**Product:** battery pool lift, fixed to the deck, that carries one seated person into the water and back.

**Who and why**
- Hotels, clubs and public pools need access for people who can't use steps or a ladder.
- A wheelchair user should manage the trip alone. An attendant must be able to take over.

**Use**
- Rider of 140 kg. The lift holds 1.5 times that without yielding.
- Seat 406 to 483 mm above the deck for transfer, and at least 406 mm wide (accessibility rules).
- Seat at least 457 mm under water, with the water up to 300 mm below the deck.
- Seat tilts by less than 2 degrees on the way.
- Armrests move clear for transfer with 22 N at most, and bear a 450 N push each.
- Foot support travels with the seat, adjusts over 150 mm and bears 200 N.
- Letting go of the control stops and holds the seat anywhere.
- The rider's control works after immersion.

**Site**
- Four existing 1/2-13 deck anchors: two rows 279 mm apart, 244 mm across. The front row is at most 483 mm behind the pool's edge, which is level with the deck.
- The rider may have to face either way along the edge.
- Sun, rain and chlorinated water.
- No mains or water supply at the lift. The battery comes off for charging and lasts 10 round trips.

**Size and mass**
- Parked height 1,400 mm at most, to keep the lifeguard's view.
- 60 kg at most, so that two people can carry it away in winter.

**Business**
- 2,000 a year.
- Factory cost 1,500 US dollars at most, with modest tooling.

# The design

## What the loads come to

I design for 1,560 N on the seat, 520 N on an armrest and 250 N on the footplate, each above the brief. The proof load is 1.5 × 1,560 = 2,340 N. Sliding across from a wheelchair can put the whole weight 200 mm off the seat's centreline.

The seat's front edge must drop from about 480 mm above the deck to 757 mm below it, so the travel is about 1,240 mm.

## Getting over the edge and down

| Option | Verdict |
|---|---|
| Seat on a vertical rail | The rail must stand in the pool, where there are no anchors |
| One tilting arm, seat fixed to it | The seat tilts with the arm |
| Arm and link, swinging 90° | The arm must be 1,240 mm long; parked height is 175 + 1,240 + 86 = 1,501 mm |
| **Arm and link, swinging past level** | 1,005 mm arm, 1,266 mm high |

Arm, link, tower and seat frame form a parallelogram. The arm swings 105.3°, which lowers the seat by 1,005 × (1 + 0.264) = 1,270 mm.

The link's pivots lie 50 mm behind and 62 mm above the arm's. This keeps the linkage at least 35° from the position where arm and link would line up and lose control of the seat. A rider 200 mm off centre puts 1,560 × 200 / 50 = 6.2 kN in the parked link, and 6.7 kN when lowered. The 48 × 12 mm link buckles at about 13.5 kN, with its ends counted as hinged. At 10 mm it would buckle at 7.8 kN, below 1.5 times the load.

The parked link's 6.2 kN also bends the head plate over its 48 mm foot, both in its plane and across it. At 10 mm, a corner of the foot would reach about 260 MPa, and 390 at the proof load, where 304 yields at about 210. At 20 mm it sees 51 + 41 + 6 = 98 MPa, and 147 at the proof load. The cap it stands on is 10 mm thick and sees an estimated 70 MPa, and 105 at the proof load; at 5 mm it would see 280 and 420.

## A rider who sits beside the arm

The seat's middle lies about 443 mm from the arm's mid-plane, so the arm is twisted as well as bent. I use a 100 × 50 × 3 mm tube. Its bushes sit 84 mm apart between centres, and each takes 1,560 × 443 / 84 = 8.2 kN from the offset. A 50 mm wide arm would bring them to about 34 mm apart, and 20 kN.

The seat frame hangs on a 35 mm pin that is welded through its pole. This pin is the hardest-worked piece. With 250 N of the weight on the footplate, its section sees 202 MPa at 1,560 N and 298 MPa at the proof load. 316 yields at about 200, so the pin is turned from duplex 1.4462 bar, certified to 450 MPa.

## Pulling, not pushing

Water-driven cylinders need a supply that the site lacks. I choose a bought 24 V actuator of 10 kN, with a 455 mm stroke, brake and end switches. It sits behind the arm, since the lowered arm clears the pool's edge by only 7 mm and leaves no room below. Its upper pin ends about 9 mm above deck level, clear of the water.

The load is greatest at the bottom: 1,560 × 969 / 198 = 7.6 kN. The lift's own weight brings it to 8.9 kN, and friction to an estimated 9.5 kN.

Two 12 V, 2.9 Ah blocks store 250 kJ. Ten raises take about 10 × 1,820 N × 1.27 m = 23 kJ of work. The drive's losses come on top, so the ten trips need a test.

## Transfer, feet and controls

Each armrest swings up 90° on its bolt. The leg rest telescopes in the seat's support and has five pinned settings over 179 mm. The rider's handset hangs by the near armrest. Two buttons on the tower's control box serve the attendant.

## Materials and processes at 2,000 a year

The cost aim decides against castings and a large injection tool for the seat. Stock tube and laser-cut plate need only jigs, and a rotational mould suits a large hollow shell.

| Pieces | Material | Process and what it asks |
|---|---|---|
| Base, tower, lugs, link, head plate | 304 plate | Laser; the link's bush holes are reamed, and the 20 mm head plate's bolt holes drilled |
| Arm, pole, support | 304 tube | Saw, drill, TIG weld in jigs; drains |
| Leg rest | 304 tube | Draw bending; one 90 mm radius |
| Control bracket, handset holder | 304 sheet | Laser, press brake; holes clear of bends |
| Axle, link spacers | 316 | Turning |
| Pole pin | Duplex 1.4462 | Turning; welded in with duplex filler |
| Seat | HDPE, 5 mm | Rotational moulding; three grooves join the pan's skins |
| Footplate, cases, handset shells | ASA | Injection moulding; even walls, draft |
| Leg rest guides | Acetal | Injection moulding |
| Grips; keypad | TPE; silicone | Moulding |
| Belt | Webbing | Cut and sewn round steel bars |

Welded frames are powder coated with seats and threads masked. The coat would cut the base off from the pool's bonding, so toothed washers bite through it at all four anchors, any of which may be the bonded one. The actuator, battery blocks, dry-running bushes, plugs and fasteners are bought.

## Order of assembly

1. Weld tower, arm and seat frame; coat them; press in the bushes.
2. Pin the arm between the cheeks, then fit the actuator.
3. Hang the seat frame on the arm and fit the link.
4. Slide in the leg rest with its footplate.
5. Fit belt, armrests and holder to the seat, then bolt it on.
6. Add control box, battery and handset; bolt to the deck; load-test.

## Check against the brief

| Target | Verdict |
|---|---|
| 140 kg rider | Drive met: 1,373 × 969 / 198 = 6.7 kN, 8.0 with the lift's own weight and about 8.6 with friction, of 10. At 1,560 N the estimated 9.5 is too close to go without a test. Pole pin to be tested: its section sees about 185 MPa at 140 kg (1,373 N), and its fillet an estimated 185 × 1.9 = 350, of 450 |
| 1.5 times the load | **Missed** by the pole pin's fillet, see below; its section sees 298 of 450 MPa. Head plate, off centre, 147 MPa. Actuator 12.7 of 15 kN held; lugs 107 MPa |
| Seat 406–483 mm high | 443 at the rear, 480 at the front edge as drawn; the 3 mm left must be checked against the tolerances of frame and seat |
| Seat width | Met: 450 mm |
| 457 mm under water | Met: about 490 at the front edge |
| Tilt under 2° | None by geometry; flex under load to be tested |
| Armrests, 22 N | Met: about 5 N |
| Armrest push, 450 N | To be tested: tube 126 MPa at 520 N, but the plastic cradle dents from an estimated 550 N |
| Foot support | 179 mm met. 200 N to be tested: the acetal slider has an estimated margin of 1.2 at 250 N |
| Stop and hold | To be tested |
| Control after immersion | To be tested |
| Alone or with an attendant | Controls at the seat and on the tower; the transfer alone is to be tested |
| Sun, rain, chlorinated water | To be tested: 304 can pit where its coat is damaged or missing, as inside the tubes and under the toothed washers |
| Anchors, pool's edge | The slots fit the anchors; the pull on these, and the base plate's bending at 1.5 times the load, must be worked out. Clearance 7 mm unloaded, an estimated 2 loaded: to be tested, and too little for a hand, see below |
| Either facing | Met: tower and head plate have holes for both, and the seat has holes for the handset's holder on both sides |
| Battery | Lifts off; 10 trips to be tested |
| Height 1,400 mm | Met: 1,266. Raising the arm's pivot to clear the pool's edge by 100 mm, loaded, would add (100 − 2) / cos 15.3° = 102 and make 1,368, to be checked on the new layout |
| 60 kg | **Missed**: 63. Without its battery, the lift is just over 60. The changes below add some. Question to the buyer: may the seat be carried separately too? |
| Cost | Not shown: pieces, bought parts, assembly and moulds must be priced before release; stock tube, laser-cut plate and the rotational mould serve it |

**The pole pin's shoulder must change before anyone rides.** Its fillet has only the 2 mm that the bush's mouth leaves it, and raises the stress about 1.9 times: to an estimated 380 MPa at 1,560 N, and to 570 at the proof load, above the bar's 450. A gentler shoulder, with room for it at the bush, is still to be worked out, and its peak then needs a test.

Other weak spots:
- The lowered arm can crush a hand on the pool's edge, and so can the seat's side, which passes about 20 mm from it. Both must clear the edge by the 100 mm of ISO 13854, with a layout of pivots and seat still to be worked out.
- The rising arm closes on the actuator's tube to about 8 mm, at the head of a clevis bolt, and can crush a hand there too. It needs a guard or the same 100 mm, neither of which is drawn yet.
- With water more than about 330 mm below the deck, the seat's front edge is less than 457 mm under.
- A rider's whole weight on both grips would dent the cradles, and the footplate is no step. People will step on it, so it must fold up for transfer together with the tube under it, on a hinge that a lone rider can move from the seat, still to be worked out.
- The overload cut-off, a resettable 10 A fuse in the battery, needs a bench test, including a stall.
- The coated cheeks must spring about 0.16 mm to take the axle.

The model that follows still lacks these changes. The pole pin's shoulder, the footplate, the gaps at the pool's edge and the actuator, the anchors' pull, the base plate's bending, the cost and the question of mass hold up its release.

design.py (build123d, millimetres) builds the pieces and their assembly, and ends with product, the parts list, where each made piece names the folder of its shop programs. Its other words: bodies: what moves as one, the first standing still; joins: how the copies of a body hold; joints: a tree, each at 0 in the pose drawn; holds_by: the pair that keeps a setting, or hand, or load; stops: copies that meet at the end of a range; loops: pins that close a linkage; cables: drawn only; order: each copy with the way it comes from, and how far; show: about six seconds of the product at work; stands: false if it is held, hung or bolted down; mounted: what a wall, door or bench holds; edge: stands at a table's edge; in_place: wound, tied or threaded where it sits; limbs: a latch, tab or flap that bends as part of its piece; carries: the load of its use; yearly: how many are made in a year; spec: the ratings, loads, sizes and flows of such a product. Part 1 of 3:

FILE: design.py
"""Deck-anchored battery pool lift, parked. The rider faces +x; the pool lies toward +y."""
from functools import cache
from math import asin, cos, degrees, radians, sin, sqrt, tan

from build123d import *


# Base and tower
PLATE, SHEET = 10, 5
BASE_W, BASE_L, BASE_R = 300, 456, 25
SLOT_W, SLOT_L, SLOT_X, SLOT_Y = 14, 115, 122, 143  # for deck anchors 1/2-13 UNC
ANCHOR_Y, ANCHOR_PITCH = -165, 279
WINDOW, WINDOW_Y = (96, 260), 55  # drains the tower and lightens the plate
TOWER_IN, TOWER_REAR, TOWER_FRONT, TOWER_TOP = 111, -106, 205, 378
TOWER_TOE, TOWER_SHOULDER = 55, -35
LUG_GAP, LUG_R, LUG_W, LUG_FOOT, CAP_L = 34, 16, 52, 270, 62
LOCK_AT, LOCK_HOLE = (-92, 240), 8.2  # ring pin of the control bracket

# Linkage: a parallelogram, points as (y, z)
PIVOT, ARM_L, LINK_OFFSET = (80, 175), 1005, (-50, 62)
ARM_W, ARM_H, WALL, TUBE_R, ARM_TAIL, ARM_NOSE = 100, 50, 3, 6, 35, 32
SLEEVE_D, SLEEVE_L = 45, 106
ARM_DRAIN_Z = 15  # the lower sleeve shuts the tube, so the arm drains through both walls just above it
MAIN_BUSH, LINK_BUSH = (35, 39, 26, 47, 2), (20, 23, 11.5, 30, 1.5)  # bore, outside, length, flange, its thickness
RUN, PRESS = 0.06, 0.04  # play and interference on a shaft
MAIN_HOLE, M10_HOLE, M12_HOLE, WELD_PLAY = 20.2, 10.2, 12.2, 0.2  # more play where a pin passes two welded plates
LINK_W, LINK_T, SPACER_D, SPACER_COLLAR, SPACER_L = 48, 12, 40, 8, 22.5
CLEVIS_W, CLEVIS_L, CLEVIS_PITCH, EAR_OUT, EAR_R, EAR_FOOT = 88, 130, 75, 50, 18, 50
CRUSH_D, CRUSH_WALL = 18, 3.5  # sleeves through the arm, which the clevis bolts clamp
LOWER_PIN_L, UPPER_PIN_L = 55, 45  # shoulders of the actuator's pins

# Actuator
ACT_FOOT, ACT_IN, ACT_STROKE = (-35, 440), 640, 455
ACT_EYE, GEAR_D, GEAR_Z, MOTOR_D, MOTOR_Z, MOTOR_L = 32, 88, (19, 110), 68, 56, 135
EYE_BUSH, MOTOR_CABLE_D = (12.1, 14, 25), 6
ACT_TUBE_D, ACT_TUBE_TOP, ROD_D, NUT_Z, NUT_L = 54, 608, 30, 128, 18

# Seat frame; the chair's origin is where pole and support meet
LEAN, POLE, POLE_X, POLE_DROP, POLE_NOSE, SUPPORT_L = 6, 50, 117, 808, 28, 490
POLE_CAP, HEAD_R, HEAD_T = 48, 22, 20
POLE_WALL = 4
SHANK_D, SHANK_L, PIN_FILLET, PIN_THREAD, PIN_THREAD_L = 40, 90, 2, 16, 28  # the fillet lies within the bush's mouth
BACK_BOLTS, PAN_SCREW = [(-6, 120), (-6, 400)], (373, -6)  # (x, z)
SEAT_SLEEVE_D, SEAT_SLEEVE_WALL, SEAT_PLAY, PAN_HOLE = 10, 1.5, 0.5, 9
DRAIN_D, DRAIN_X = 8, 10
KNEE_L, KNEE_R, KNEE_DRAIN = 70.5, 7, 26  # plate in the mitre

# Seat shell
SEAT_WALL, SEAT_R, SEAT_BLEND = 5, 8, 4
SEAT_HALF, SEAT_TOP, SEAT_REAR, SEAT_FRONT, SEAT_CORNER = 225, 482, 15, 490, 90
PAN_UNDER, PAN_TOP, BACK_X, BACK_R, HIP_R = 14, 53, 58, 685, 70
FLANK_IN, FLANK = 156, [(40, 243), (53, 197), (-1, 72), (7, 59), (-17, 52), (-17, 36), (122, -33), (140, -33), (160, 14)]
SOCKET_Y, SOCKET_W, SOCKET = 190, 26, [(180, 7), (137, 5), (137, -14), (180, -16)]
RIB_Y, RIB_OUT, RIB_PLAY, CHANNEL_FLARE = 54, 20, 0.5, 2.5
BOSS_X, BOSS_Z, BOSS_Y = (-20, 83), (243, 336), (205, 294)
REST_AT, REST_Y, REST_SLOT, REST_UP = (0, 293), 253, 28, 90  # raised, an armrest leans back with the chair and stays a finger's width clear of the link's path
KISS_T, KISS_R, KISS_DRAFT, KISS_MOUTH_R, KISS_TAPER = 7, 4, 8, 6, 0.5  # grooves under the pan, whose roofs fuse with its top skin
KISS_Y, KISS_END, KISS_BEAD, KISS_HIP = (-105, 0, 105), 430, (13.3, 14.6, 12), 17.3
SEAT_DRAINS = [(131, 190, -33), (10, 40, -20)]

# Armrests and belt
REST_D, REST_WALL, REST_TAIL, REST_L, REST_SLEEVE_D, REST_SLEEVE_WALL = 27, 3, 40, 431, 16, 2.5
GRIP_L, GRIP_D, GRIP_END_D, GRIP_BORE, GRIP_TIP = 122, 32, 36, 25.5, 3
BELT_X, BELT_W, BELT_T = 198, 50, 1.5
BAR_Y, BAR_W, BAR_PITCH, BELT_HOLE, BELT_LAP = 143, 20, 28, 6.4, 50  # each strap is folded round a bar, and box-stitched over the lap
LOOP_Y = (-205, 125)  # the belt closes over 600 to 900 of lap
RIVET_NUT_D, RIVET_NUT_HEAD = 9, 1.5

# Leg rest and footplate
LEG, LEG_WALL, LEG_CORNER, LEG_R = 25, 2, 3, 90
LEG_TAIL, LEG_KNEE, LEG_DOWN, LEG_DROP, LEG_UP, LEG_TOE, LEG_IN = 320, 708, 50, 262, 40, 176, 179
INDEX_X, INDEX_PITCH, INDEX_OUT, INDEX_HOLE, HEEL_DRAIN = 392, 45, 90, 9, 6
GUIDE_L, SLIDER_L, LINER_WALL, LINER_FLANGE, LINER_RIB_Y, LINER_PLAY = 40, 50, 2.5, 5, 8, 0.8
SPRING_PIN_D, GUIDE_PIN_IN, GUIDE_PIN_Z = 4, 15, 18
FOOT_PLAN, FOOT_TOP, FOOT_WALL = [(14, 140), (108, 140), (203, 30)], 20.5, 3.5
FOOT_SKIRT, FOOT_KEEL, FOOT_RIB_T = (-2, 13), -25, 2.7
FOOT_RIBS, FOOT_RIB_Y = range(17, 170, 30), (100, 100, 100, 100, 95, 62)  # places, and how far each reaches
RIDGE_X, RIDGE_L, RIDGE_W, RIDGE_TOP, FOOT_BOLT_X, FOOT_BOLT_L = 82, 108, 32, 34, 92, 30

# Control box and battery; their z points away from the tower, from the seam
CASE_W, CASE_R, CASE_WALL, CASE_BACK, CASE_FRONT, CROWN_R, DRAFT = 120, 6, 3, 28, 62, 230, 1
BOX_H, BOX_Z, PACK_H, PACK_GAP, ARCH, ARCH_R = 140, 220, 200, 4, 4, 300
PACK_STEP = [(15, -28), (65, -10)]  # (y, z): the finger hollow behind the battery's top
LABEL_W, LABEL_DEEP, BOX_LABEL, PACK_LABEL = 68, 0.4, (0, 106), (-19, 114)  # recess: centre, height
LIP_T, LIP_H, LIP_PLAY, BEAD_H, BEAD_GAP, WELL_X, WELL_IN, WELL_Z = 1.4, 2.5, 0.15, 2.4, 1.6, 44, 12.5, 32
SEAL_T, SEAL_GAP = 1, 0.8  # rubber washers, free and squeezed
RING_BORE, RING_CORD, RING_SEAT_D, RING_GAP = 4, 1.5, 7.8, 1.15  # O-rings round the control box's screws
BUTTON_X, BUTTON_Y, BUTTON_D, PORT_X, PORT_Z, PORT_D, PORT_HEAD = 14, 12, 12, 15, 28, 16, 4  # ports: M12 sockets to IEC 61076-2
KNOB_X, KNOB_D, KNOB_L = (-47, -34, 34, 47), 5, 50  # the beads under the control box
DOCK_X, DOCK_Z, DOCK_D, DOCK_SEAL = 20, -14, 8, (12, 20, 6.4)  # 4 mm plugs and sockets, each pair in a foam ring
BOARD_W, BOARD_H, BOARD_T, BOARD_Z, POST_PITCH, POST_HOLE = 100, 92, 1.6, -6, (60, 70), 3.7
TERMINAL_Y, TERMINAL_PITCH, HEADER_X, HEADER_Y, CORD_PADS_Y = 39, 5.08, 15, -26, -30  # where the boards' wires end
CELL, CELL_Z, CELL_RIB_X, CELL_PLAY, FUSE_X = (99, 79, 56), -2.5, 30, 0.7, -10  # 12 V 2.9 Ah block
TAB, TAB_AT, RECEPTACLE = (0.8, 4.8, 8), (3, 25, 22), (3, 6, 15)  # F1 tabs, which lie along the block's top and point to the back
PAD, PAD_GAP = (15, 120, 6), 4  # foam behind the cells, free and squeezed
BRACKET_T, BRACKET_R, BRACKET_IN, BRACKET_Z, BRACKET_LEG, LANYARD_Z = 2, 3, 123, (154, 406), 26, 160
STUD_X, STUD_D, STUD_HEAD, STUD_SLOT, MOUTH_W, MOUTH_H = 42, 5, 10, 5.8, 18, 9  # a V leads each stud into its slot
INSERT_HOLE, INSERT_L, INSERT_BOSS = 5.6, 6, 11.5
WEB_W, WEB_TOP, TONGUE_W, TONGUE_TOP, WINDOW_H, KEY_HOLE = 112, 420, 44, 474, 16, 10  # the bracket behind the battery
CATCH_T, CATCH_W, CATCH_ROOT, CATCH_PITCH, CATCH_SWING = 0.5, 24, (25, 42), 12, 11
CATCH_HOOK = [(68, -34), (70.5, -25), (97, -25)]  # (y, z): top of the ramp, shelf, finger tab

# Handset and holder
HAND_R, HAND_L, HAND_TAPER, HAND_WALL, HAND_BACK, HAND_FRONT = 27, 70, 8, 2, 13, 9
KEY_R, KEY_BAR, KEY_Y, KEY_TOP, KEY_PLAY = 18, 9, 11, 10.2, 0.4
MAT_T, RIM_R, RIM_W, RIM_SQUEEZE, SWITCH_H, NUB_GAP = 1, 23, 2.5, 0.7, 5.2, 0.3  # squeeze at each end of the rim
HAND_POSTS, HAND_HOLE = [(s * x, y) for s in (-1, 1) for x, y in ((13, 13), (13, -13), (9, -45))], 3.2
HAND_BOARD_Z, HAND_BOARD_END, CORD_D, CORD_HOLE, CORD_SQUEEZE, RIVET_HOLE = 0, -52, 4.5, 7, 0.45, 4.1
DIRECTOR_W, DIRECTOR_H, MELT_DEEP = 0.5, 0.5, 1  # the ridge on the front's seam that melts in welding
HOLDER_AT, HOLDER_T, HOLDER_W, HOLDER_L, HOLDER_TOP, HOLDER_OUT, HOLDER_PITCH, HOLDER_R = (27, 318), 1.5, 26, 74, 28, 13, 54, 10  # behind the handset
HOLDER_SLOT, HAND_STUD_L, STUD_RING_CORD, STUD_RING_GAP = 5.4, 3, 2, 1.6  # an O-ring on the stud grips the holder against the cord's pull

# Worked out from the sizes above
X, Y, Z = Vector(1, 0, 0), Vector(0, 1, 0), Vector(0, 0, 1)
UP = (Align.CENTER, Align.CENTER, Align.MIN)
DOWN = (Align.CENTER, Align.CENTER, Align.MAX)
TOWER_OUT = TOWER_IN / 2 + SHEET
TOP_PIVOT = (PIVOT[0], PIVOT[1] + ARM_L)
LINK_FOOT = (PIVOT[0] + LINK_OFFSET[0], PIVOT[1] + LINK_OFFSET[1])
LINK_TOP = (LINK_FOOT[0], LINK_FOOT[1] + ARM_L)
LINK_X = TOWER_OUT + (SPACER_L + SPACER_COLLAR - LINK_T - LINK_BUSH[4]) / 2
HEAD_X = TOWER_OUT + SPACER_L + SPACER_COLLAR
ACT_LEAN = degrees(asin((PIVOT[0] - ARM_H / 2 - EAR_OUT - ACT_FOOT[0]) / ACT_IN))
ACT_TOP = (PIVOT[0] - ARM_H / 2 - EAR_OUT, ACT_FOOT[1] + ACT_IN * cos(radians(ACT_LEAN)))
CLEVIS_HOLES = [ACT_TOP[1] + s * CLEVIS_PITCH / 2 for s in (-1, 1)]
PIN_L = SHANK_L + TOWER_IN
REST_HOLE = REST_SLEEVE_D + 0.25
BAR_HOLES = [s * BAR_PITCH / 2 for s in (-1, 1)]
PACK_Z = BOX_Z + BOX_H / 2 + PACK_GAP + PACK_H / 2
INDEX_HOLES = [INDEX_X + k * INDEX_PITCH for k in range(3)]
INDEX_PLACES = [INDEX_X, INDEX_HOLES[1] - LEG_IN]  # the rear one pins the leg rest's two shortest settings
SLIDER_W, SLIDER_PIN_X = POLE - 2 * WALL - LINER_PLAY, LEG_TAIL + SLIDER_L / 2


def at(origin, z, x=None):
    return Plane(origin, x_dir=x, z_dir=z).location


def across(x, point=(0, 0), way=1):
    """A place on a pivot of the linkage, with its z along the pin."""
    return at((x, *point), X * way, Y)


def polar(centre, r, angle):
    return centre[0] + r * cos(radians(angle)), centre[1] + r * sin(radians(angle))


POLE_TOP = Pos(POLE_X, *TOP_PIVOT)
CHAIR = POLE_TOP * Rot(0, -LEAN, 0) * Pos(0, 0, -POLE_DROP)
ACTUATOR = Pos(0, *ACT_FOOT) * Rot(-ACT_LEAN, 0, 0)
BOX, PACK = (at((0, TOWER_REAR - BRACKET_T - CASE_BACK, z), -Y, X) for z in (BOX_Z, PACK_Z))
HOLDER = CHAIR * at((HOLDER_AT[0], -BOSS_Y[1], HOLDER_AT[1]), -Y, X)
HANDSET = HOLDER * Pos(0, 0, HOLDER_OUT + HOLDER_T + STUD_RING_GAP + HAND_BACK)
LEG_HEEL = polar((LEG_KNEE, 0), LEG_DROP, -LEG_DOWN)
LEG_ANKLE = polar(LEG_HEEL, LEG_R * tan(radians(LEG_DOWN + LEG_UP) / 2), LEG_UP)
LEG_PATH = [(LEG_TAIL, 0), (LEG_KNEE, 0), LEG_HEEL, polar(LEG_ANKLE, LEG_TOE, LEG_UP)]
FOOT = Pos(LEG_ANKLE[0], 0, LEG_ANKLE[1]) * Rot(0, -LEG_UP, 0)
BUTTONS = [Pos(0, BUTTON_Y, CASE_FRONT - CROWN_R) * Rot(0, s * degrees(BUTTON_X / CROWN_R), 0) * Pos(0, 0, CROWN_R - LABEL_DEEP) for s in (-1, 1)]
PORTS = [Pos(s * PORT_X, -BOX_H / 2, 0) * Rot(-DRAFT, 0, 0) * at((0, 0, PORT_Z), -Y, X) for s in (-1, 1)]
PLUGS, SOCKETS = ([at((s * DOCK_X, way * (h / 2 + DOCK_Z * tan(radians(DRAFT))), DOCK_Z), Y * way, X) for s in (-1, 1)] for h, way in ((BOX_H, 1), (PACK_H, -1)))
TABS = [Pos(CELL[0] / 2 + TAB_AT[0], s * (CELL[1] / 2 + 0.1) + t * TAB_AT[1], CELL_Z + TAB_AT[2]) for s in (-1, 1) for t in (-1, 1)]
SLOPE = (Vector(0, *PACK_STEP[1]) - Vector(0, *PACK_STEP[0])).normalized()
CATCH = at((0, *PACK_STEP[0]), X.cross(SLOPE), SLOPE)  # on the slope of the finger hollow, with its z into the battery
CATCH_FOOT = [(y - PACK_STEP[0][0]) / SLOPE.Y for y in CATCH_ROOT]
CATCH_RIVETS = [CATCH * at((sum(CATCH_FOOT) / 2 - 2, s * CATCH_PITCH / 2, 0), -Z) for s in (-1, 1)]

# Centre lines (x, z) and radii of the bent strips
BRACKET_LINE = [(s * (BRACKET_IN + BRACKET_T) / 2, z) for s, z in ((-1, -BRACKET_LEG), (-1, BRACKET_T / 2), (1, BRACKET_T / 2), (1, -BRACKET_LEG))], [BRACKET_R + BRACKET_T / 2] * 2
HOLDER_LINE = [(x / 2, z + HOLDER_T / 2) for x, z in ((-HOLDER_L, 0), (-HOLDER_TOP, 0), (-HOLDER_TOP, HOLDER_OUT), (HOLDER_TOP, HOLDER_OUT), (HOLDER_TOP, 0), (HOLDER_L, 0))], [1.5 * HOLDER_T] * 4
CATCH_BENDS = [(CATCH.inverse() * Pos(0, y, z)).position for y, z in CATCH_HOOK]
CATCH_LINE = [(x, -CATCH_T / 2) for x in CATCH_FOOT] + [(p.X, p.Z) for p in CATCH_BENDS], [4.5 * CATCH_T] * 3
BELT_LOW, BELT_LIES, BELT_LAPS, BELT_FOLD = PAN_UNDER - RIVET_NUT_HEAD - BELT_T / 2, PAN_TOP + BELT_T / 2, PAN_TOP + 2.5 * BELT_T, 90
EYE_Y, EYE_LOW, EYE_R, LAP_Y, LAP_Z = BAR_Y - BAR_W / 2 - 2.5, BELT_LOW - SHEET - BELT_T, 2.5, BAR_Y + BAR_W, BELT_LOW - BELT_T - 0.1
BELT_ROOT = [(LAP_Y + BELT_LAP, LAP_Z), (LAP_Y, LAP_Z), (LAP_Y - BAR_W / 2 + 2, EYE_LOW), (EYE_Y, EYE_LOW), (EYE_Y, BELT_LOW), (SEAT_HALF + BELT_T, BELT_LOW), (SEAT_HALF + BELT_T, PAN_TOP + BELT_T)]
ROOT_RADII = [4, 4, EYE_R, EYE_R, 9, 9]
BELT_END = [(84, BELT_FOLD), (10, BELT_LAPS + 2), (-55, BELT_LAPS + 2)]  # lies folded back, with the hook tape up
NEAR_STRAP_LINE = [(-y, z) for y, z in BELT_ROOT] + [(-145, 85), (-75, BELT_LAPS), (70, BELT_LAPS), (146, 66), (146, BELT_FOLD), *BELT_END], ROOT_RADII + [60, 60, 60, 10, 10, 60, 60]
FAR_STRAP_LINE = [(LOOP_Y[0], BELT_LIES), (135, BELT_LIES), (178, 66)] + BELT_ROOT[::-1], [60, 60] + ROOT_RADII[::-1]
HOOK_LINE = [(134, BELT_FOLD), *BELT_END], [60, 60]


# Shapes that several pieces share
def tube(w, h, wall, r):
    with BuildSketch() as section:
        RectangleRounded(w, h, r)
        RectangleRounded(w - 2 * wall, h - 2 * wall, r - wall, mode=Mode.SUBTRACT)
    return section.sketch


def prism(outline, y0, y1):
    """An outline (x, z), drawn out from y0 to y1."""
    with BuildPart() as part:
        with BuildSketch(Plane.XZ.offset(-y0)):
            Polygon(*outline, align=None)
        extrude(amount=y1 - y0, dir=Y)
    return part.part


def strip(line, thickness, width, aside=0):
    """A strip that is bent along a centre line (x, z), or lies `aside` of it."""
    with BuildPart() as part:
        with BuildLine(Plane.XZ) as path:
            FilletPolyline(*line[0], radius=line[1])
        with BuildSketch(Plane(path.line @ 0, x_dir=Y, z_dir=path.line % 0)), Locations((0, aside)):
            Rectangle(width, thickness)
        sweep()
    return part.part


def turned(*profile):
    """A profile (radius, z), revolved about z."""
    with BuildPart() as part:
        with BuildSketch(Plane.XZ):
            Polygon(*profile, align=None)
        revolve(axis=Axis.Z)
    return part.part


def post(d, z0, z1, draft=0.5):
    """A moulded boss, or the pin that cores one: d across at z0, drafted toward z1."""
    h = abs(z1 - z0)
    return Solid.make_cone(d / 2, d / 2 - h * tan(radians(draft)), h, Plane((0, 0, z0), z_dir=(0, 0, z1 - z0)))


def drill(holes):
    """The bores of a list of holes: (entry, direction, diameter, depth)."""
    return [Solid.make_cylinder(d / 2, depth + 1, Plane(Vector(entry) - way, z_dir=way)) for entry, way, d, depth in holes]


def entering(places, d, depth):
    return [(p.position, -Plane(p).z_dir, d, depth) for p in places]


# Base
def make_base_plate():
    with BuildPart() as plate:
        with BuildSketch():
            RectangleRounded(BASE_W, BASE_L, BASE_R)
            with GridLocations(2 * SLOT_X, 2 * SLOT_Y, 2, 2):
                SlotOverall(SLOT_L, SLOT_W, rotation=90, mode=Mode.SUBTRACT)
            with Locations((0, WINDOW_Y)):
                RectangleRounded(*WINDOW, BASE_R, mode=Mode.SUBTRACT)
        extrude(amount=PLATE)
    return plate.part


def make_cheek():
    rear = TOWER_REAR + SHEET / 2  # leaves a corner for the weld
    with BuildPart() as cheek:
        with BuildSketch() as outline:
            Polygon((rear, PLATE), (TOWER_FRONT, PLATE), (TOWER_FRONT, TOWER_TOE), (TOWER_SHOULDER, TOWER_TOP), (rear, TOWER_TOP), align=None)
            fillet([v for v in outline.vertices() if v.X > rear and v.Y > PLATE], 20)
            with Locations((LOCK_AT[0] + WELD_PLAY, LOCK_AT[1])):  # long, for the bracket's bends and the lock pin's ball
                SlotCenterToCenter(1, LOCK_HOLE + 2 * WELD_PLAY, mode=Mode.SUBTRACT)
        extrude(amount=SHEET)
        for point, d in ((PIVOT, MAIN_HOLE + WELD_PLAY), (LINK_FOOT, M10_HOLE)):
            with Locations(point):
                Hole(d / 2)
    return cheek.part


def make_tower_back():
    with BuildPart() as back:
        with Locations((0, (TOWER_TOP + PLATE) / 2)):
            Box(TOWER_IN, TOWER_TOP - PLATE, SHEET, align=UP)
        with Locations((0, BOX_Z)), GridLocations(*POST_PITCH, 2, 2):
            Hole(4)  # room for the control box's screw heads
    return back.part


def make_tower_cap():
    with BuildPart() as cap:
        with BuildSketch():
            Rectangle(TOWER_IN, CAP_L, align=(Align.CENTER, Align.MIN))
            with GridLocations(LUG_GAP + PLATE, 0, 2, 1):
                Rectangle(PLATE + 0.2, 2 * LUG_W, mode=Mode.SUBTRACT)
        extrude(amount=PLATE)
    return cap.part

def make_lug():
    rear = TOWER_REAR + SHEET
    with BuildPart() as lug:
        with BuildSketch():
            Polygon((rear, LUG_FOOT), (rear + LUG_W / 2, LUG_FOOT), (rear + LUG_W, TOWER_TOP - LUG_W), (rear + LUG_W, TOWER_TOP + 2),
                    polar(ACT_FOOT, LUG_R, -30), polar(ACT_FOOT, LUG_R, 110), (rear, ACT_FOOT[1] - 2), align=None)
            with Locations(ACT_FOOT):
                Circle(LUG_R)
                Circle((M12_HOLE + WELD_PLAY) / 2, mode=Mode.SUBTRACT)
        extrude(amount=PLATE)
    return lug.part


# Arms
ARM_DRILLED = [((0, -ARM_H / 2, z - PIVOT[1]), Y, CRUSH_D + 0.2, ARM_H) for z in CLEVIS_HOLES]
ARM_DRILLED += [((0, -ARM_H / 2, ARM_DRAIN_Z), Y, DRAIN_D, ARM_H)]


def make_main_arm():
    with BuildPart() as arm:
        with BuildSketch(Plane.XY.offset(-ARM_TAIL)):
            add(tube(ARM_W, ARM_H, WALL, TUBE_R))
        extrude(amount=ARM_TAIL + ARM_L + ARM_NOSE)
        with Locations(across(0), across(0, (0, ARM_L))):
            Cylinder((SLEEVE_D + WELD_PLAY) / 2, ARM_W, mode=Mode.SUBTRACT)
        add(drill(ARM_DRILLED), mode=Mode.SUBTRACT)
    return arm.part

def sleeve(d, bore, length):
    with BuildPart() as part:
        Cylinder(d / 2, length, align=UP)
        chamfer(part.edges().filter_by(GeomType.CIRCLE), 0.5)
        Hole(bore / 2)
    return part.part


def make_arm_sleeve():
    return sleeve(SLEEVE_D, MAIN_BUSH[1], SLEEVE_L)


def make_axle():
    """Clamped between the cheeks by the main bolt; the arm's lower bushes run on it"""
    return sleeve(MAIN_BUSH[0] - RUN, MAIN_HOLE, TOWER_IN)


def make_crush_sleeve():
    return make_washer(CRUSH_D - 2 * CRUSH_WALL, CRUSH_D, ARM_H)


def make_clevis_plate():
    with BuildPart() as plate:
        with BuildSketch():
            RectangleRounded(CLEVIS_W, CLEVIS_L, 15)
        extrude(amount=PLATE)
        with GridLocations(0, CLEVIS_PITCH, 1, 2):
            Hole(M10_HOLE / 2)
    return plate.part


def make_ear():
    with BuildPart() as ear:
        with BuildSketch():
            Polygon(polar((0, 0), EAR_R, -99), (EAR_OUT - PLATE, -EAR_FOOT / 2), (EAR_OUT - PLATE, EAR_FOOT / 2), polar((0, 0), EAR_R, 99), align=None)
            Circle(EAR_R)
        extrude(amount=SHEET)
        Hole((M12_HOLE + WELD_PLAY) / 2)
    return ear.part


def make_link():
    with BuildPart() as link:
        with BuildSketch():
            SlotCenterToCenter(ARM_L, LINK_W, rotation=90)
        extrude(amount=LINK_T)
        with GridLocations(0, ARM_L, 1, 2):
            Hole(LINK_BUSH[1] / 2)
    return link.part


def make_link_spacer():
    with BuildPart() as spacer:
        Cylinder(SPACER_D / 2, SPACER_COLLAR, align=UP)
        Cylinder((LINK_BUSH[0] - RUN) / 2, SPACER_L, align=UP)
        Hole(M10_HOLE / 2)
    return spacer.part


# Seat frame
POLE_DRILLED = [((x, POLE / 2, z), -Y, SEAT_SLEEVE_D + SEAT_PLAY, POLE) for x, z in BACK_BOLTS]
SUPPORT_DRILLED = [((x, POLE / 2, z), -Y, d, POLE) for x, z, d in ((*PAN_SCREW, PAN_HOLE), (SUPPORT_L - GUIDE_PIN_IN, GUIDE_PIN_Z, SPRING_PIN_D))]
SUPPORT_DRILLED += [((x, POLE / 2, 0), -Y, LOCK_HOLE, POLE) for x in INDEX_PLACES] + [((DRAIN_X, 0, -POLE / 2), Z, DRAIN_D, WALL + 2)]
MITRE = Plane((0, 0, 0), x_dir=(1, 0, 1), z_dir=(-1, 0, 1))


def make_pole():
    level = CHAIR.inverse() * POLE_TOP
    with BuildPart() as pole:
        with BuildSketch(Plane.XY.offset(-POLE)):
            add(tube(POLE, POLE, POLE_WALL, TUBE_R))
        extrude(amount=POLE_DROP + 2 * POLE)
        split(bisect_by=MITRE.offset(SHEET / 2))
        split(bisect_by=Plane(level).offset(POLE_NOSE), keep=Keep.BOTTOM)
        with Locations(level * across(0)):
            Cylinder((SHANK_D + WELD_PLAY) / 2, 2 * POLE, mode=Mode.SUBTRACT)
        add(drill(POLE_DRILLED), mode=Mode.SUBTRACT)
    return pole.part


def make_support():
    with BuildPart() as support:
        with BuildSketch(Plane.YZ.offset(-POLE)):
            add(tube(POLE, POLE, WALL, TUBE_R))
        extrude(amount=POLE + SUPPORT_L)
        split(bisect_by=MITRE.offset(-SHEET / 2), keep=Keep.BOTTOM)
        add(drill(SUPPORT_DRILLED), mode=Mode.SUBTRACT)
    return support.part


def make_knee_plate():
    """Welded in between pole and support, it keeps their walls from dishing"""
    with BuildPart() as plate:
        with BuildSketch():
            RectangleRounded(KNEE_L, POLE, KNEE_R)
        extrude(amount=SHEET)
        with Locations((-KNEE_DRAIN, 0)):
            Hole(DRAIN_D / 2)
    return plate.part


def make_pole_cap():
    with BuildPart() as cap:
        with BuildSketch():
            RectangleRounded(POLE_CAP, POLE_CAP, TUBE_R - 1)
        extrude(amount=PLATE)
    return cap.part


def make_head_plate():
    """The second hole takes the link when the lift is set up for the other hand."""
    reach, high, foot = -LINK_OFFSET[0], LINK_OFFSET[1], POLE_NOSE + PLATE
    with BuildPart() as plate:
        with BuildSketch():
            Polygon((-POLE_CAP / 2, foot), (POLE_CAP / 2, foot), polar((reach, high), HEAD_R, -75), polar((-reach, high), HEAD_R, -105), align=None)
            with Locations((0, high)):
                SlotCenterToCenter(2 * reach, 2 * HEAD_R)
        extrude(amount=HEAD_T)
        with Locations((-reach, high), (reach, high)):
            Hole(M10_HOLE / 2)
    return plate.part


# Its shank is welded through the pole, and it runs in the arm's upper bushes; (radius, z) from the shank to the thread's end
PIN_RUN = (MAIN_BUSH[0] - RUN) / 2
PIN_PROFILE = [(SHANK_D / 2, 0), (SHANK_D / 2, SHANK_L), (PIN_RUN, SHANK_L), (PIN_RUN, PIN_L - 1),
               (PIN_RUN - 1, PIN_L), (PIN_THREAD / 2, PIN_L), (PIN_THREAD / 2, PIN_L + PIN_THREAD_L - 1.5), (PIN_THREAD / 2 - 1.5, PIN_L + PIN_THREAD_L)]


def make_pole_pin():
    with BuildPart() as pin:
        with BuildSketch(Plane.XZ) as profile:
            Polygon((0, 0), *PIN_PROFILE, (0, PIN_L + PIN_THREAD_L), align=None)
            fillet(profile.vertices().sort_by_distance((PIN_RUN, SHANK_L))[0], PIN_FILLET)
        revolve(axis=Axis.Z)
    return pin.part


# Chair
SEAT_DRILLED = [hole for s in (-1, 1) for hole in (
    ((REST_AT[0], s * BOSS_Y[1], REST_AT[1]), -s * Y, REST_HOLE, BOSS_Y[1] - BOSS_Y[0]),
    *(((x, s * RIB_Y, z), -s * Y, SEAT_SLEEVE_D + SEAT_PLAY, RIB_Y - POLE / 2) for x, z in BACK_BOLTS),
    *(((PAN_SCREW[0], s * RIB_Y, PAN_SCREW[1]), -s * Y, d, depth) for d, depth in ((6 + SEAT_PLAY, RIB_Y - POLE / 2), (RIVET_NUT_D, 2 * SEAT_WALL))),
    *(((x, s * y, z), Z, DRAIN_D, 2 * SEAT_WALL) for x, y, z in SEAT_DRAINS),
    *(((BELT_X + x, s * BAR_Y, PAN_UNDER), Z, RIVET_NUT_D, 2 * SEAT_WALL) for x in BAR_HOLES),
    *(((HOLDER_AT[0] + s * HOLDER_PITCH / 2, -way * BOSS_Y[1], HOLDER_AT[1]), way * Y, RIVET_HOLE, 2 * SEAT_WALL) for way in (-1, 1)))]  # the holder's, for either hand
SEAT_DRILLED += [((x, RIB_Y, 0), -Y, 10, RIB_Y + POLE / 2 + 2 * SEAT_WALL) for x in INDEX_PLACES]


def grown(outline, y0, y1, sign=1):
    """A feature of the seat, with SEAT_BLEND of stock on every face; sign -1 for a hollow."""
    b = sign * SEAT_BLEND
    with BuildPart() as part:
        with BuildSketch(Plane.XZ.offset(b - y0)):
            Polygon(*outline, align=None)
            offset(amount=b, kind=Kind.INTERSECTION)
        extrude(amount=y1 - y0 + 2 * b, dir=Y)
    return part.part


def armrest_slot():
    """About the armrest's pivot: a round cradle runs from under the tube down to where the tail stops when it is raised."""
    reach, r = BOSS_X[1] + 2 * SEAT_BLEND, REST_D / 2 - SEAT_BLEND
    corner = (r * tan(radians(REST_UP / 2)), -r)
    foot = polar(corner, reach, REST_UP - 180)
    with BuildPart() as slot:
        with BuildSketch(Plane.XZ) as side:
            Polygon((reach, -r), (reach, reach), (-reach, reach), (-reach, foot[1]), foot, corner, align=None)
            fillet(side.vertices().sort_by_distance((0, 0))[0], 2 * SEAT_R)
        extrude(amount=REST_SLOT / 2 - SEAT_BLEND, both=True)
        fillet(slot.edges().filter_by(GeomType.CIRCLE), r)
    return slot.part


@cache
def seat_core():
    """The chair's form, SEAT_R under its skin: grown again, it has that radius on outside edges and SEAT_BLEND in corners."""
    b, (x0, x1), (z0, z1), bed, rib = SEAT_BLEND, BOSS_X, BOSS_Z, POLE / 2, -RIB_OUT
    rear, front, top, under = SEAT_REAR, SEAT_FRONT, SEAT_TOP, PAN_UNDER
    with BuildPart() as form:
        add(grown([(rear, under), (front, under), (front, top), (rear, top)], 0, FLANK_IN))
        add(grown([(rear, top), (rear, z0), *FLANK, (front, under), (front, top)], FLANK_IN, SEAT_HALF))
        with BuildSketch(Plane.YZ), Locations((0, top + b)):  # round shoulders
            RectangleRounded(2 * (SEAT_HALF + b), 2 * top, SEAT_CORNER + b, align=(Align.CENTER, Align.MAX))
        extrude(amount=2 * front, both=True, mode=Mode.INTERSECT)
        with BuildSketch(), Locations((front + b, 0)):  # round front corners
            RectangleRounded(2 * front, 2 * (SEAT_HALF + b), SEAT_CORNER + b, align=(Align.MAX, Align.CENTER))
        extrude(amount=2 * top, both=True, mode=Mode.INTERSECT)
        with BuildPart(mode=Mode.SUBTRACT) as sitter:  # hollow back, blended into the pan
            with Locations((BACK_X + BACK_R, 0, PAN_TOP + b)):
                Cylinder(BACK_R - b, top, align=UP)
            fillet(sitter.edges().sort_by(Axis.Z)[0], HIP_R - b)
        add(grown([(x0, z0), (x1, z0), (x1, z1), (x0, z1)], SEAT_HALF, BOSS_Y[1]))  # armrest boss
        add(grown([(x0, z0), (rear, z0), (rear, z1), (x0, z1)], BOSS_Y[0], SEAT_HALF))
        add(grown([(rib, rib), (front, rib), (front, bed), (rear, bed), (rear, top - 12), (rib, top - 42)], 0, RIB_Y))  # spine, with the frame's channel
        for along, side in ((X, -Y), (Z, Y)):
            with BuildSketch(at((0, 0, 0), along, side)):
                floor, mouth = (bed + RIB_PLAY - b + depth * tan(radians(CHANNEL_FLARE)) for depth in (0, 2 * POLE))
                Polygon((-floor, b - bed), (floor, b - bed), (mouth, b - bed + 2 * POLE), (-mouth, b - bed + 2 * POLE), align=None)
            extrude(amount=2 * front, both=True, mode=Mode.SUBTRACT)
        add(Pos(REST_AT[0], REST_Y, REST_AT[1]) * armrest_slot(), mode=Mode.SUBTRACT)
        add(grown(SOCKET, SOCKET_Y - SOCKET_W / 2, SOCKET_Y + SOCKET_W / 2, -1), mode=Mode.SUBTRACT)
        mirror(about=Plane.XZ)
    return form.solid().offset_3d([], -SEAT_R - b)


def kiss_off(mouth, wall):
    """A groove that rises from z = mouth to the pan's top skin, and widens from its nose to the rear; with wall, the room that its wall takes."""
    top, low = PAN_TOP - KISS_T + wall, mouth + wall
    tip = KISS_R + wall * tan(radians(45 - KISS_DRAFT / 2))
    foot = tip + (top - low) * tan(radians(KISS_DRAFT))
    brim = foot + KISS_MOUTH_R - wall
    with BuildSketch(Plane.YZ) as half:
        Polygon((-brim, low - 1), (brim, low - 1), (brim, low), (foot, low), (tip, top), (-brim, top), align=None)
        for y, r in ((tip, KISS_R + wall), (foot, KISS_MOUTH_R - wall)):
            fillet([v for v in half.vertices() if abs(v.X - y) < 0.01], r)
    with BuildPart() as groove:
        extrude(half.sketch, amount=KISS_END, dir=-X)
        revolve(split(half.sketch, Plane.XZ, Keep.BOTTOM, mode=Mode.PRIVATE), Axis.Z, -90)
    side = split(Rot(0, 0, -KISS_TAPER) * groove.part, Plane.XZ, Keep.BOTTOM)
    return Pos(KISS_END, 0) * (side + mirror(side, Plane.XZ))


def seat_body(wall=0):
    """The filled chair, or with wall the room inside it."""
    body = Solid(seat_core().offset_3d([], SEAT_R - wall).shell())
    return body.cut(*(Pos(0, y) * kiss_off(PAN_UNDER if y else POLE / 2, wall) for y in KISS_Y))


def kiss_bead(y):
    """Where the melt bridges from a groove to the top skin, as far back as the hip lifts that skin off it."""
    hip, (tail, waist, nose) = BACK_X + BACK_R - sqrt((BACK_R - HIP_R) ** 2 - y ** 2), KISS_BEAD
    ends = [(hip - KISS_HIP, tail), (hip, waist), (KISS_END, nose)]
    with BuildPart() as bead:
        with BuildSketch(Plane((0, y, PAN_TOP + 3))):
            Polygon(*[(x, -r) for x, r in ends], *ends[::-1], align=None)
            for x, r in ends[::2]:
                with Locations((x, 0)):
                    Circle(r)
        extrude(amount=KISS_T + 4, dir=-Z, taper=20)
    return bead.part


def make_seat():
    return seat_body().cut(seat_body(SEAT_WALL).cut(*(kiss_bead(y) for y in KISS_Y))).cut(*drill(SEAT_DRILLED))


def make_seat_sleeve():
    """Through pole and seat; the seat's bolt clamps it, and doesn't crush the shell"""
    return make_washer(SEAT_SLEEVE_D - 2 * SEAT_SLEEVE_WALL, SEAT_SLEEVE_D, 2 * RIB_Y)


REST_DRILLED = [((0, REST_D / 2, 0), -Y, REST_HOLE, REST_D)]


def make_armrest():
    with BuildPart() as rest:
        with BuildSketch(Plane.YZ.offset(-REST_TAIL)):
            Circle(REST_D / 2)
            Circle(REST_D / 2 - REST_WALL, mode=Mode.SUBTRACT)
        extrude(amount=REST_TAIL + REST_L)
        add(drill(REST_DRILLED), mode=Mode.SUBTRACT)
    return rest.part


def make_grip():
    with BuildPart() as grip:
        with BuildSketch(Plane.XZ) as profile:
            Polygon((0, 0), (GRIP_END_D / 2, 0), (GRIP_END_D / 2, -12), (GRIP_D / 2, -20), (GRIP_D / 2, -GRIP_L), (0, -GRIP_L), align=None)
            fillet([v for v in profile.vertices() if v.X > 1 and v.Y > -GRIP_L], 7)
        revolve(axis=Axis.Z)
        with Locations((0, 0, -GRIP_TIP)):
            Cylinder(GRIP_BORE / 2, GRIP_L, align=DOWN, mode=Mode.SUBTRACT)
    return grip.part


def make_armrest_sleeve():
    """Through the boss's four walls; its bolt clamps it, and the armrest swings on it"""
    return make_washer(REST_SLEEVE_D - 2 * REST_SLEEVE_WALL, REST_SLEEVE_D, BOSS_Y[1] - BOSS_Y[0])


def make_belt_bar():
    with BuildPart() as bar:
        with BuildSketch():
            RectangleRounded(BAR_W, BELT_W, 2)
        extrude(amount=SHEET)
        with GridLocations(0, BAR_PITCH, 1, 2):
            Hole(BELT_HOLE / 2)
    return bar.part


def strap(line, side):
    with BuildPart() as part:
        add(strip(line, BELT_T, BELT_W))
        with Locations((side * BAR_Y, 0, BELT_LOW + BELT_T)), GridLocations(0, BAR_PITCH, 1, 2):
            Cylinder(BELT_HOLE / 2, 3 * SHEET, align=DOWN, mode=Mode.SUBTRACT)
    return part.part


def make_near_strap():
    return strap(NEAR_STRAP_LINE, -1)


def make_far_strap():
    return strap(FAR_STRAP_LINE, 1)


# Leg rest
LEG_DRILLED = [((x, LEG / 2, 0), -Y, INDEX_HOLE, LEG) for x in INDEX_HOLES] + entering([FOOT * Pos(FOOT_BOLT_X, 0, LEG / 2)], LOCK_HOLE, LEG)
LEG_DRILLED += [((SLIDER_PIN_X, 0, LEG / 2), -Z, SPRING_PIN_D, LEG)]
LEG_DRILLED += entering([FOOT * Pos(0, 0, LEG_R) * Rot(0, 180 + LEG_UP + LEAN, 0) * Pos(0, 0, LEG_R + LEG / 2)], HEEL_DRAIN, 2 * LEG_WALL)  # at the heel's lowest point
SLIDER_DRILLED = [((LEG / 2 + LINER_WALL + 0.4, 0, SLIDER_L / 2), -X, SPRING_PIN_D, LEG + 2 * LINER_WALL + 1)]
GUIDE_DRILLED = [((GUIDE_PIN_Z, LINER_RIB_Y + 2, GUIDE_PIN_IN), -Y, SPRING_PIN_D + 1, 2 * LINER_RIB_Y + 4)]


def make_leg_rest():
    with BuildPart() as leg:
        with BuildLine(Plane.XZ):
            FilletPolyline(*LEG_PATH, radius=LEG_R)
        with BuildSketch(Plane.YZ.offset(LEG_TAIL)):
            add(tube(LEG, LEG, LEG_WALL, LEG_CORNER))
        sweep()
        add(drill(LEG_DRILLED), mode=Mode.SUBTRACT)
    return leg.part


def liner(length, bore, over_ribs, flange):
    """A ribbed sleeve that fills the room between leg rest and support"""
    with BuildPart() as part:
        rib = prism([(-1.25, 0), (1.25, 0), (0.85, length), (-0.85, length)], -over_ribs / 2, over_ribs / 2)
        with PolarLocations(LINER_RIB_Y, 4):
            add(rib)
        with BuildSketch():  # the ribs are drafted, beyond a short seat
            Rectangle(over_ribs + 0.15, over_ribs + 0.15)
        extrude(amount=length, taper=0.6, mode=Mode.INTERSECT)
        with BuildSketch():
            RectangleRounded(flange, flange, TUBE_R)
        extrude(amount=-LINER_FLANGE)
        with BuildSketch():
            RectangleRounded(LEG + 2 * LINER_WALL + 1, LEG + 2 * LINER_WALL + 1, LEG_CORNER + LINER_WALL)
        extrude(amount=length, taper=0.6)
        with BuildSketch(Plane.XY.offset(-LINER_FLANGE)):
            RectangleRounded(bore, bore, LEG_CORNER)
        extrude(amount=length + LINER_FLANGE, taper=-0.6, mode=Mode.SUBTRACT)
    return part.part


def guide_moulding():
    return liner(GUIDE_L, LEG + LINER_PLAY, POLE - 2 * WALL - LINER_PLAY / 2, POLE)


def make_guide():
    """Lies in the support's mouth; a spring pin, loose in its upper ribs, keeps it there."""
    return guide_moulding().cut(*drill(GUIDE_DRILLED))


def slider_moulding():
    return liner(SLIDER_L - LINER_FLANGE, LEG + 0.6, SLIDER_W, SLIDER_W).moved(Pos(0, 0, LINER_FLANGE))


def make_slider():
    """Pinned on the leg rest's tail; the pan's screws stop it"""
    return slider_moulding().cut(*drill(SLIDER_DRILLED))


FOOT_RIM = Plane((FOOT_PLAN[0][0], 0, FOOT_SKIRT[0]), x_dir=Y, z_dir=(FOOT_SKIRT[0] - FOOT_SKIRT[1], 0, FOOT_PLAN[-1][0] - FOOT_PLAN[0][0]))


def footplate_body(inset=0):
    """Deck and ridge, filled, from below the skirt."""
    low = FOOT_SKIRT[0] - 1
    with BuildPart() as body:
        with BuildSketch(Plane.XY.offset(low)) as plan:
            Polygon(*[(x, -y) for x, y in FOOT_PLAN], *FOOT_PLAN[::-1], align=None)
            fillet(plan.vertices(), 25)
            offset(amount=-inset)
        extrude(amount=FOOT_TOP - inset - low, taper=DRAFT)
        fillet(body.edges().group_by(Axis.Z)[-1], 4.5 - inset)
        with BuildSketch(Plane.XY.offset(FOOT_TOP - inset)), Locations((RIDGE_X, 0)):
            RectangleRounded(RIDGE_L - 2 * inset, RIDGE_W - 2 * inset, 10 - inset)
        extrude(amount=RIDGE_TOP - FOOT_TOP, taper=5)
        fillet(body.edges().group_by(Axis.Z)[-1], 4.5 - inset)
    return body.part

FOOT_WELL = Pos(FOOT_BOLT_X, 0) * post(14.5, RIDGE_TOP, FOOT_BOLT_L - LEG / 2, DRAFT)

def make_footplate():
    deck, side, heel = FOOT_TOP - FOOT_WALL, (LEG + LINER_PLAY) / 2, FOOT_RIBS[0] - FOOT_RIB_T / 4
    with BuildPart() as plate:
        with BuildSketch(Plane.XY.offset(deck + 1)), Locations(((heel + LEG_TOE) / 2, 0)), GridLocations(0, 2 * side + 3, 1, 2):
            Rectangle(LEG_TOE - heel, 3)  # the walls of the tube's channel
        extrude(amount=FOOT_KEEL - deck - 1, taper=0.5)
        for x, reach in zip(FOOT_RIBS, FOOT_RIB_Y):  # gussets each side, a saddle over the tube
            with BuildPart():
                with BuildSketch(Plane.XY.offset(RIDGE_TOP)), Locations((x, 0)):
                    Rectangle(FOOT_RIB_T, 2 * reach + 2)
                extrude(amount=FOOT_KEEL - RIDGE_TOP, taper=0.55)
                half = [(side, RIDGE_TOP - 2), (side + 1, deck + 1)] * (abs(x - RIDGE_X) < RIDGE_L / 2)  # up into the ridge
                half += [(reach, deck + 1), (side + 2, FOOT_KEEL + 1), (side + 1, FOOT_KEEL + 1), (side + 1, LEG / 2)]
                with BuildSketch(Plane.YZ):
                    Polygon(*half[::-1], *[(-y, z) for y, z in half], align=None)
                extrude(amount=2 * LEG_TOE, mode=Mode.INTERSECT)
        with BuildPart():
            add(footplate_body())
            add(footplate_body(FOOT_WALL), mode=Mode.SUBTRACT)
            split(bisect_by=FOOT_RIM)
            add(prism([(0, FOOT_KEEL), (2 * LEG_TOE, FOOT_KEEL), (2 * LEG_TOE, LEG / 2), (0, LEG / 2)], -side - 1, side + 1), mode=Mode.SUBTRACT)
        with Locations((FOOT_BOLT_X, 0)):
            add(post(19, RIDGE_TOP - 1, LEG / 2, DRAFT))
            add(post(8.6, LEG / 2, RIDGE_TOP), mode=Mode.SUBTRACT)
        add(FOOT_WELL, mode=Mode.SUBTRACT)
    return plate.part


# Control box and battery
BRACKET_LEG_HOLES = [(LOCK_AT[1], LOCK_HOLE), (LANYARD_Z, 3)]


def stud_slot(width, depth):
    """Open toward +y, with a V mouth; the stud comes to rest at the origin."""
    with BuildSketch() as slot:
        with Locations((0, depth / 2)):
            SlotOverall(depth + STUD_D, width, rotation=90)
        Polygon((-width / 2, depth - MOUTH_H), (width / 2, depth - MOUTH_H), (MOUTH_W / 2, depth), (-MOUTH_W / 2, depth), align=None)
    return slot.sketch


def finish_web(sheet):
    """Adds to the bracket, flat or bent, what lies in the plane of its web."""
    with BuildPart() as bracket:
        add(sheet)
        with BuildSketch():
            for w, z in ((WEB_W, WEB_TOP), (TONGUE_W, TONGUE_TOP)):
                with Locations((0, z)):
                    RectangleRounded(w, z - PACK_Z, BRACKET_R, align=(Align.CENTER, Align.MAX))
        extrude(amount=BRACKET_T)
        with BuildSketch():
            with Locations((0, BOX_Z)):
                with GridLocations(*POST_PITCH, 2, 2):
                    Circle(POST_HOLE / 2)
                with wells(BOX_H):  # for the driver of the case screws
                    Circle(KEY_HOLE / 2)
            with Locations((-STUD_X, PACK_Z), (STUD_X, PACK_Z)):
                add(stud_slot(STUD_SLOT, WEB_TOP - PACK_Z))
            with Locations((0, PACK_Z + CATCH_HOOK[1][0])):  # the battery's catch hooks in here
                Rectangle(CATCH_W + 3, WINDOW_H, align=(Align.CENTER, Align.MAX))
        extrude(amount=BRACKET_T, mode=Mode.SUBTRACT)
    return bracket.part


def make_bracket():
    low, high = BRACKET_Z
    with BuildPart() as bracket:
        add(finish_web(Pos(0, (low + high) / 2) * strip(BRACKET_LINE, BRACKET_T, high - low)))
        for z, d in BRACKET_LEG_HOLES:
            with Locations(across(0, (z, TOWER_REAR - LOCK_AT[0]))):
                Cylinder(d / 2, 2 * BRACKET_IN, mode=Mode.SUBTRACT)
    return bracket.part


def make_battery_catch():
    """A leaf in the finger hollow: its ramp snaps into the bracket's window, and the hand that lifts the battery squeezes it free"""
    with BuildPart() as catch:
        add(strip(CATCH_LINE, CATCH_T, CATCH_W))
        with Locations(*(CATCH.inverse() * p for p in CATCH_RIVETS)):
            Cylinder(RIVET_HOLE / 2, 4 * CATCH_T, mode=Mode.SUBTRACT)
    return catch.part


def wells(h):
    return GridLocations(2 * WELL_X, h - 2 * WELL_IN, 2, 2)


def case_outline(h, inset=0):
    """The battery's top is arched."""
    arch = ARCH * (h == PACK_H)
    with BuildSketch() as outline:
        with Locations((0, arch)):
            Rectangle(CASE_W - 2 * inset, h + 2 * arch - 2 * inset)
        if arch:
            with Locations((0, h / 2 + arch - ARCH_R)):
                Circle(ARCH_R - inset, mode=Mode.INTERSECT)
        fillet(outline.vertices(), CASE_R - inset)
    return outline.sketch


def crown(inset):
    return Solid.make_cylinder(CROWN_R - inset, 2 * PACK_H, Plane((0, -PACK_H, CASE_FRONT - CROWN_R), z_dir=Y))


def front_body(h, inset=0, label=None):
    with BuildPart() as body:
        extrude(case_outline(h, inset), amount=CASE_FRONT + 1, taper=DRAFT)
        add(crown(inset), mode=Mode.INTERSECT)
        fillet(body.faces().sort_by(Axis.Z)[-1].edges(), 4 - inset)
        if label:
            with BuildPart(mode=Mode.SUBTRACT):
                with BuildSketch(), Locations((0, label[0])):
                    RectangleRounded(LABEL_W, label[1], 2)
                extrude(amount=CASE_FRONT + 1)
                add(crown(LABEL_DEEP), mode=Mode.SUBTRACT)
        if h == BOX_H and not inset:
            with Locations(*((x, -h / 2) for x in KNOB_X)):
                add(Rot(-DRAFT, 0, 0) * post(KNOB_D, -1, KNOB_L))
            split(bisect_by=Plane.XY)
    return body.part


def front_shell(h, label):
    with BuildPart() as shell:
        add(front_body(h, label=label))
        with BuildPart(mode=Mode.SUBTRACT):
            add(front_body(h, CASE_WALL))
            with wells(h):  # screw bosses
                add(post(9.8, CASE_FRONT, WELL_Z), mode=Mode.SUBTRACT)
            if h == PACK_H:  # ribs round the cells
                with BuildSketch(Plane.XY.offset(CASE_FRONT)):
                    for pitch in ((CELL[0] + 2 * CELL_PLAY + 2, CELL[1]), (CELL_RIB_X, 2 * (CELL[1] + 2 * CELL_PLAY) + 30)):
                        with GridLocations(*pitch, 2, 2):
                            Rectangle(2, 30)
                extrude(amount=-18, taper=0.5, mode=Mode.SUBTRACT)
        with wells(h):
            add(post(3.5, WELL_Z, WELL_Z + 22.5), mode=Mode.SUBTRACT)
        extrude(case_outline(h, CASE_WALL - LIP_T - LIP_PLAY), amount=LIP_H + BEAD_GAP, taper=DRAFT, mode=Mode.SUBTRACT)  # rebate for the back's lip
    return shell.part


def back_body(h, inset=0):
    with BuildPart() as body:
        extrude(case_outline(h, inset), amount=inset - CASE_BACK, taper=DRAFT)
        if h == PACK_H:
            (y0, z0), (y1, z1) = PACK_STEP
            with BuildSketch(Plane.YZ) as hollow:
                Polygon((-h, z0 + inset), (y0, z0 + inset), (y1, z1 + inset), (h, z1 + inset), (h, -h), (-h, -h), align=None)
                fillet([v for v in hollow.vertices() if abs(v.X) < h], 30)
            extrude(amount=CASE_W, both=True, mode=Mode.SUBTRACT)
        fillet(body.edges().group_by(Axis.Z)[0].sort_by(Axis.Y)[0], 4 - inset)
    return body.part


def back_cores(h):
    """The pins that core a back from behind: screw wells, and pilot holes for its mounting."""
    pins = [p * post(10.2, -CASE_BACK, WELL_Z - CASE_WALL) for p in wells(h).local_locations]
    if h == PACK_H:
        return pins + [Solid.make_cylinder(INSERT_HOLE / 2, INSERT_L + 1, Plane((s * STUD_X, 0, -CASE_BACK))) for s in (-1, 1)]
    return pins + [p * post(2.9, -CASE_BACK, 10 - CASE_BACK) for p in GridLocations(*POST_PITCH, 2, 2).local_locations]


def back_shell(h):
    with BuildPart() as shell:
        add(back_body(h))
        with BuildPart(mode=Mode.SUBTRACT):
            add(back_body(h, CASE_WALL))
            with wells(h):
                add(post(14.4, -CASE_BACK, 0), mode=Mode.SUBTRACT)
            if h == PACK_H:  # ribs behind the cells, bosses for the studs
                with BuildSketch(Plane.XY.offset(-CASE_BACK)), GridLocations(2 * CELL_RIB_X, 0, 2, 1):
                    Rectangle(2.2, 1.6 * CELL[1])
                extrude(amount=CASE_BACK + CELL_Z - PAD_GAP, taper=0.5, mode=Mode.SUBTRACT)
                with GridLocations(2 * STUD_X, 0, 2, 1):
                    add(post(INSERT_BOSS, -CASE_BACK, INSERT_L + 3 - CASE_BACK), mode=Mode.SUBTRACT)
        with BuildSketch():  # lip
            add(case_outline(h, CASE_WALL - LIP_T))
            add(case_outline(h, CASE_WALL), mode=Mode.SUBTRACT)
        extrude(amount=LIP_H)
        with wells(h):
            add(post(14.4 - 2 * CASE_BACK * tan(radians(0.5)), 0, WELL_Z))
            add(post(4.6, WELL_Z, WELL_Z - CASE_WALL), mode=Mode.SUBTRACT)
        if h == BOX_H:  # seats of the screws' O-rings, posts under the board
            with Locations((0, 0, WELL_Z)), wells(h):
                Cylinder(RING_SEAT_D / 2, RING_GAP, align=DOWN, mode=Mode.SUBTRACT)
            with GridLocations(*POST_PITCH, 2, 2):
                add(post(7.6, 1 - CASE_BACK, BOARD_Z))
                add(post(2.9, BOARD_Z, BOARD_Z - 10), mode=Mode.SUBTRACT)
        add(back_cores(h), mode=Mode.SUBTRACT)
    return shell.part


BOX_FRONT_DRILLED = entering(BUTTONS, BUTTON_D + 0.2, CASE_WALL + 2) + entering(PORTS, PORT_D + 0.2, CASE_WALL + 2)
BOX_BACK_DRILLED, PACK_BACK_DRILLED = (entering(places, DOCK_D + 0.2, CASE_WALL + 2) for places in (PLUGS, SOCKETS))
PACK_BACK_DRILLED += entering(CATCH_RIVETS, RIVET_HOLE, CASE_WALL + 1)


def make_control_front():
    return front_shell(BOX_H, BOX_LABEL).cut(*drill(BOX_FRONT_DRILLED))


def make_control_back():
    return back_shell(BOX_H).cut(*drill(BOX_BACK_DRILLED))


def make_battery_front():
    return front_shell(PACK_H, PACK_LABEL)


def make_battery_back():
    return back_shell(PACK_H).cut(*drill(PACK_BACK_DRILLED))


def make_control_board():
    with BuildPart() as board:
        with BuildSketch():
            RectangleRounded(BOARD_W, BOARD_H, 3)
        extrude(amount=BOARD_T)
        with GridLocations(*POST_PITCH, 2, 2):
            Hole(POST_HOLE / 2)
    return board.part
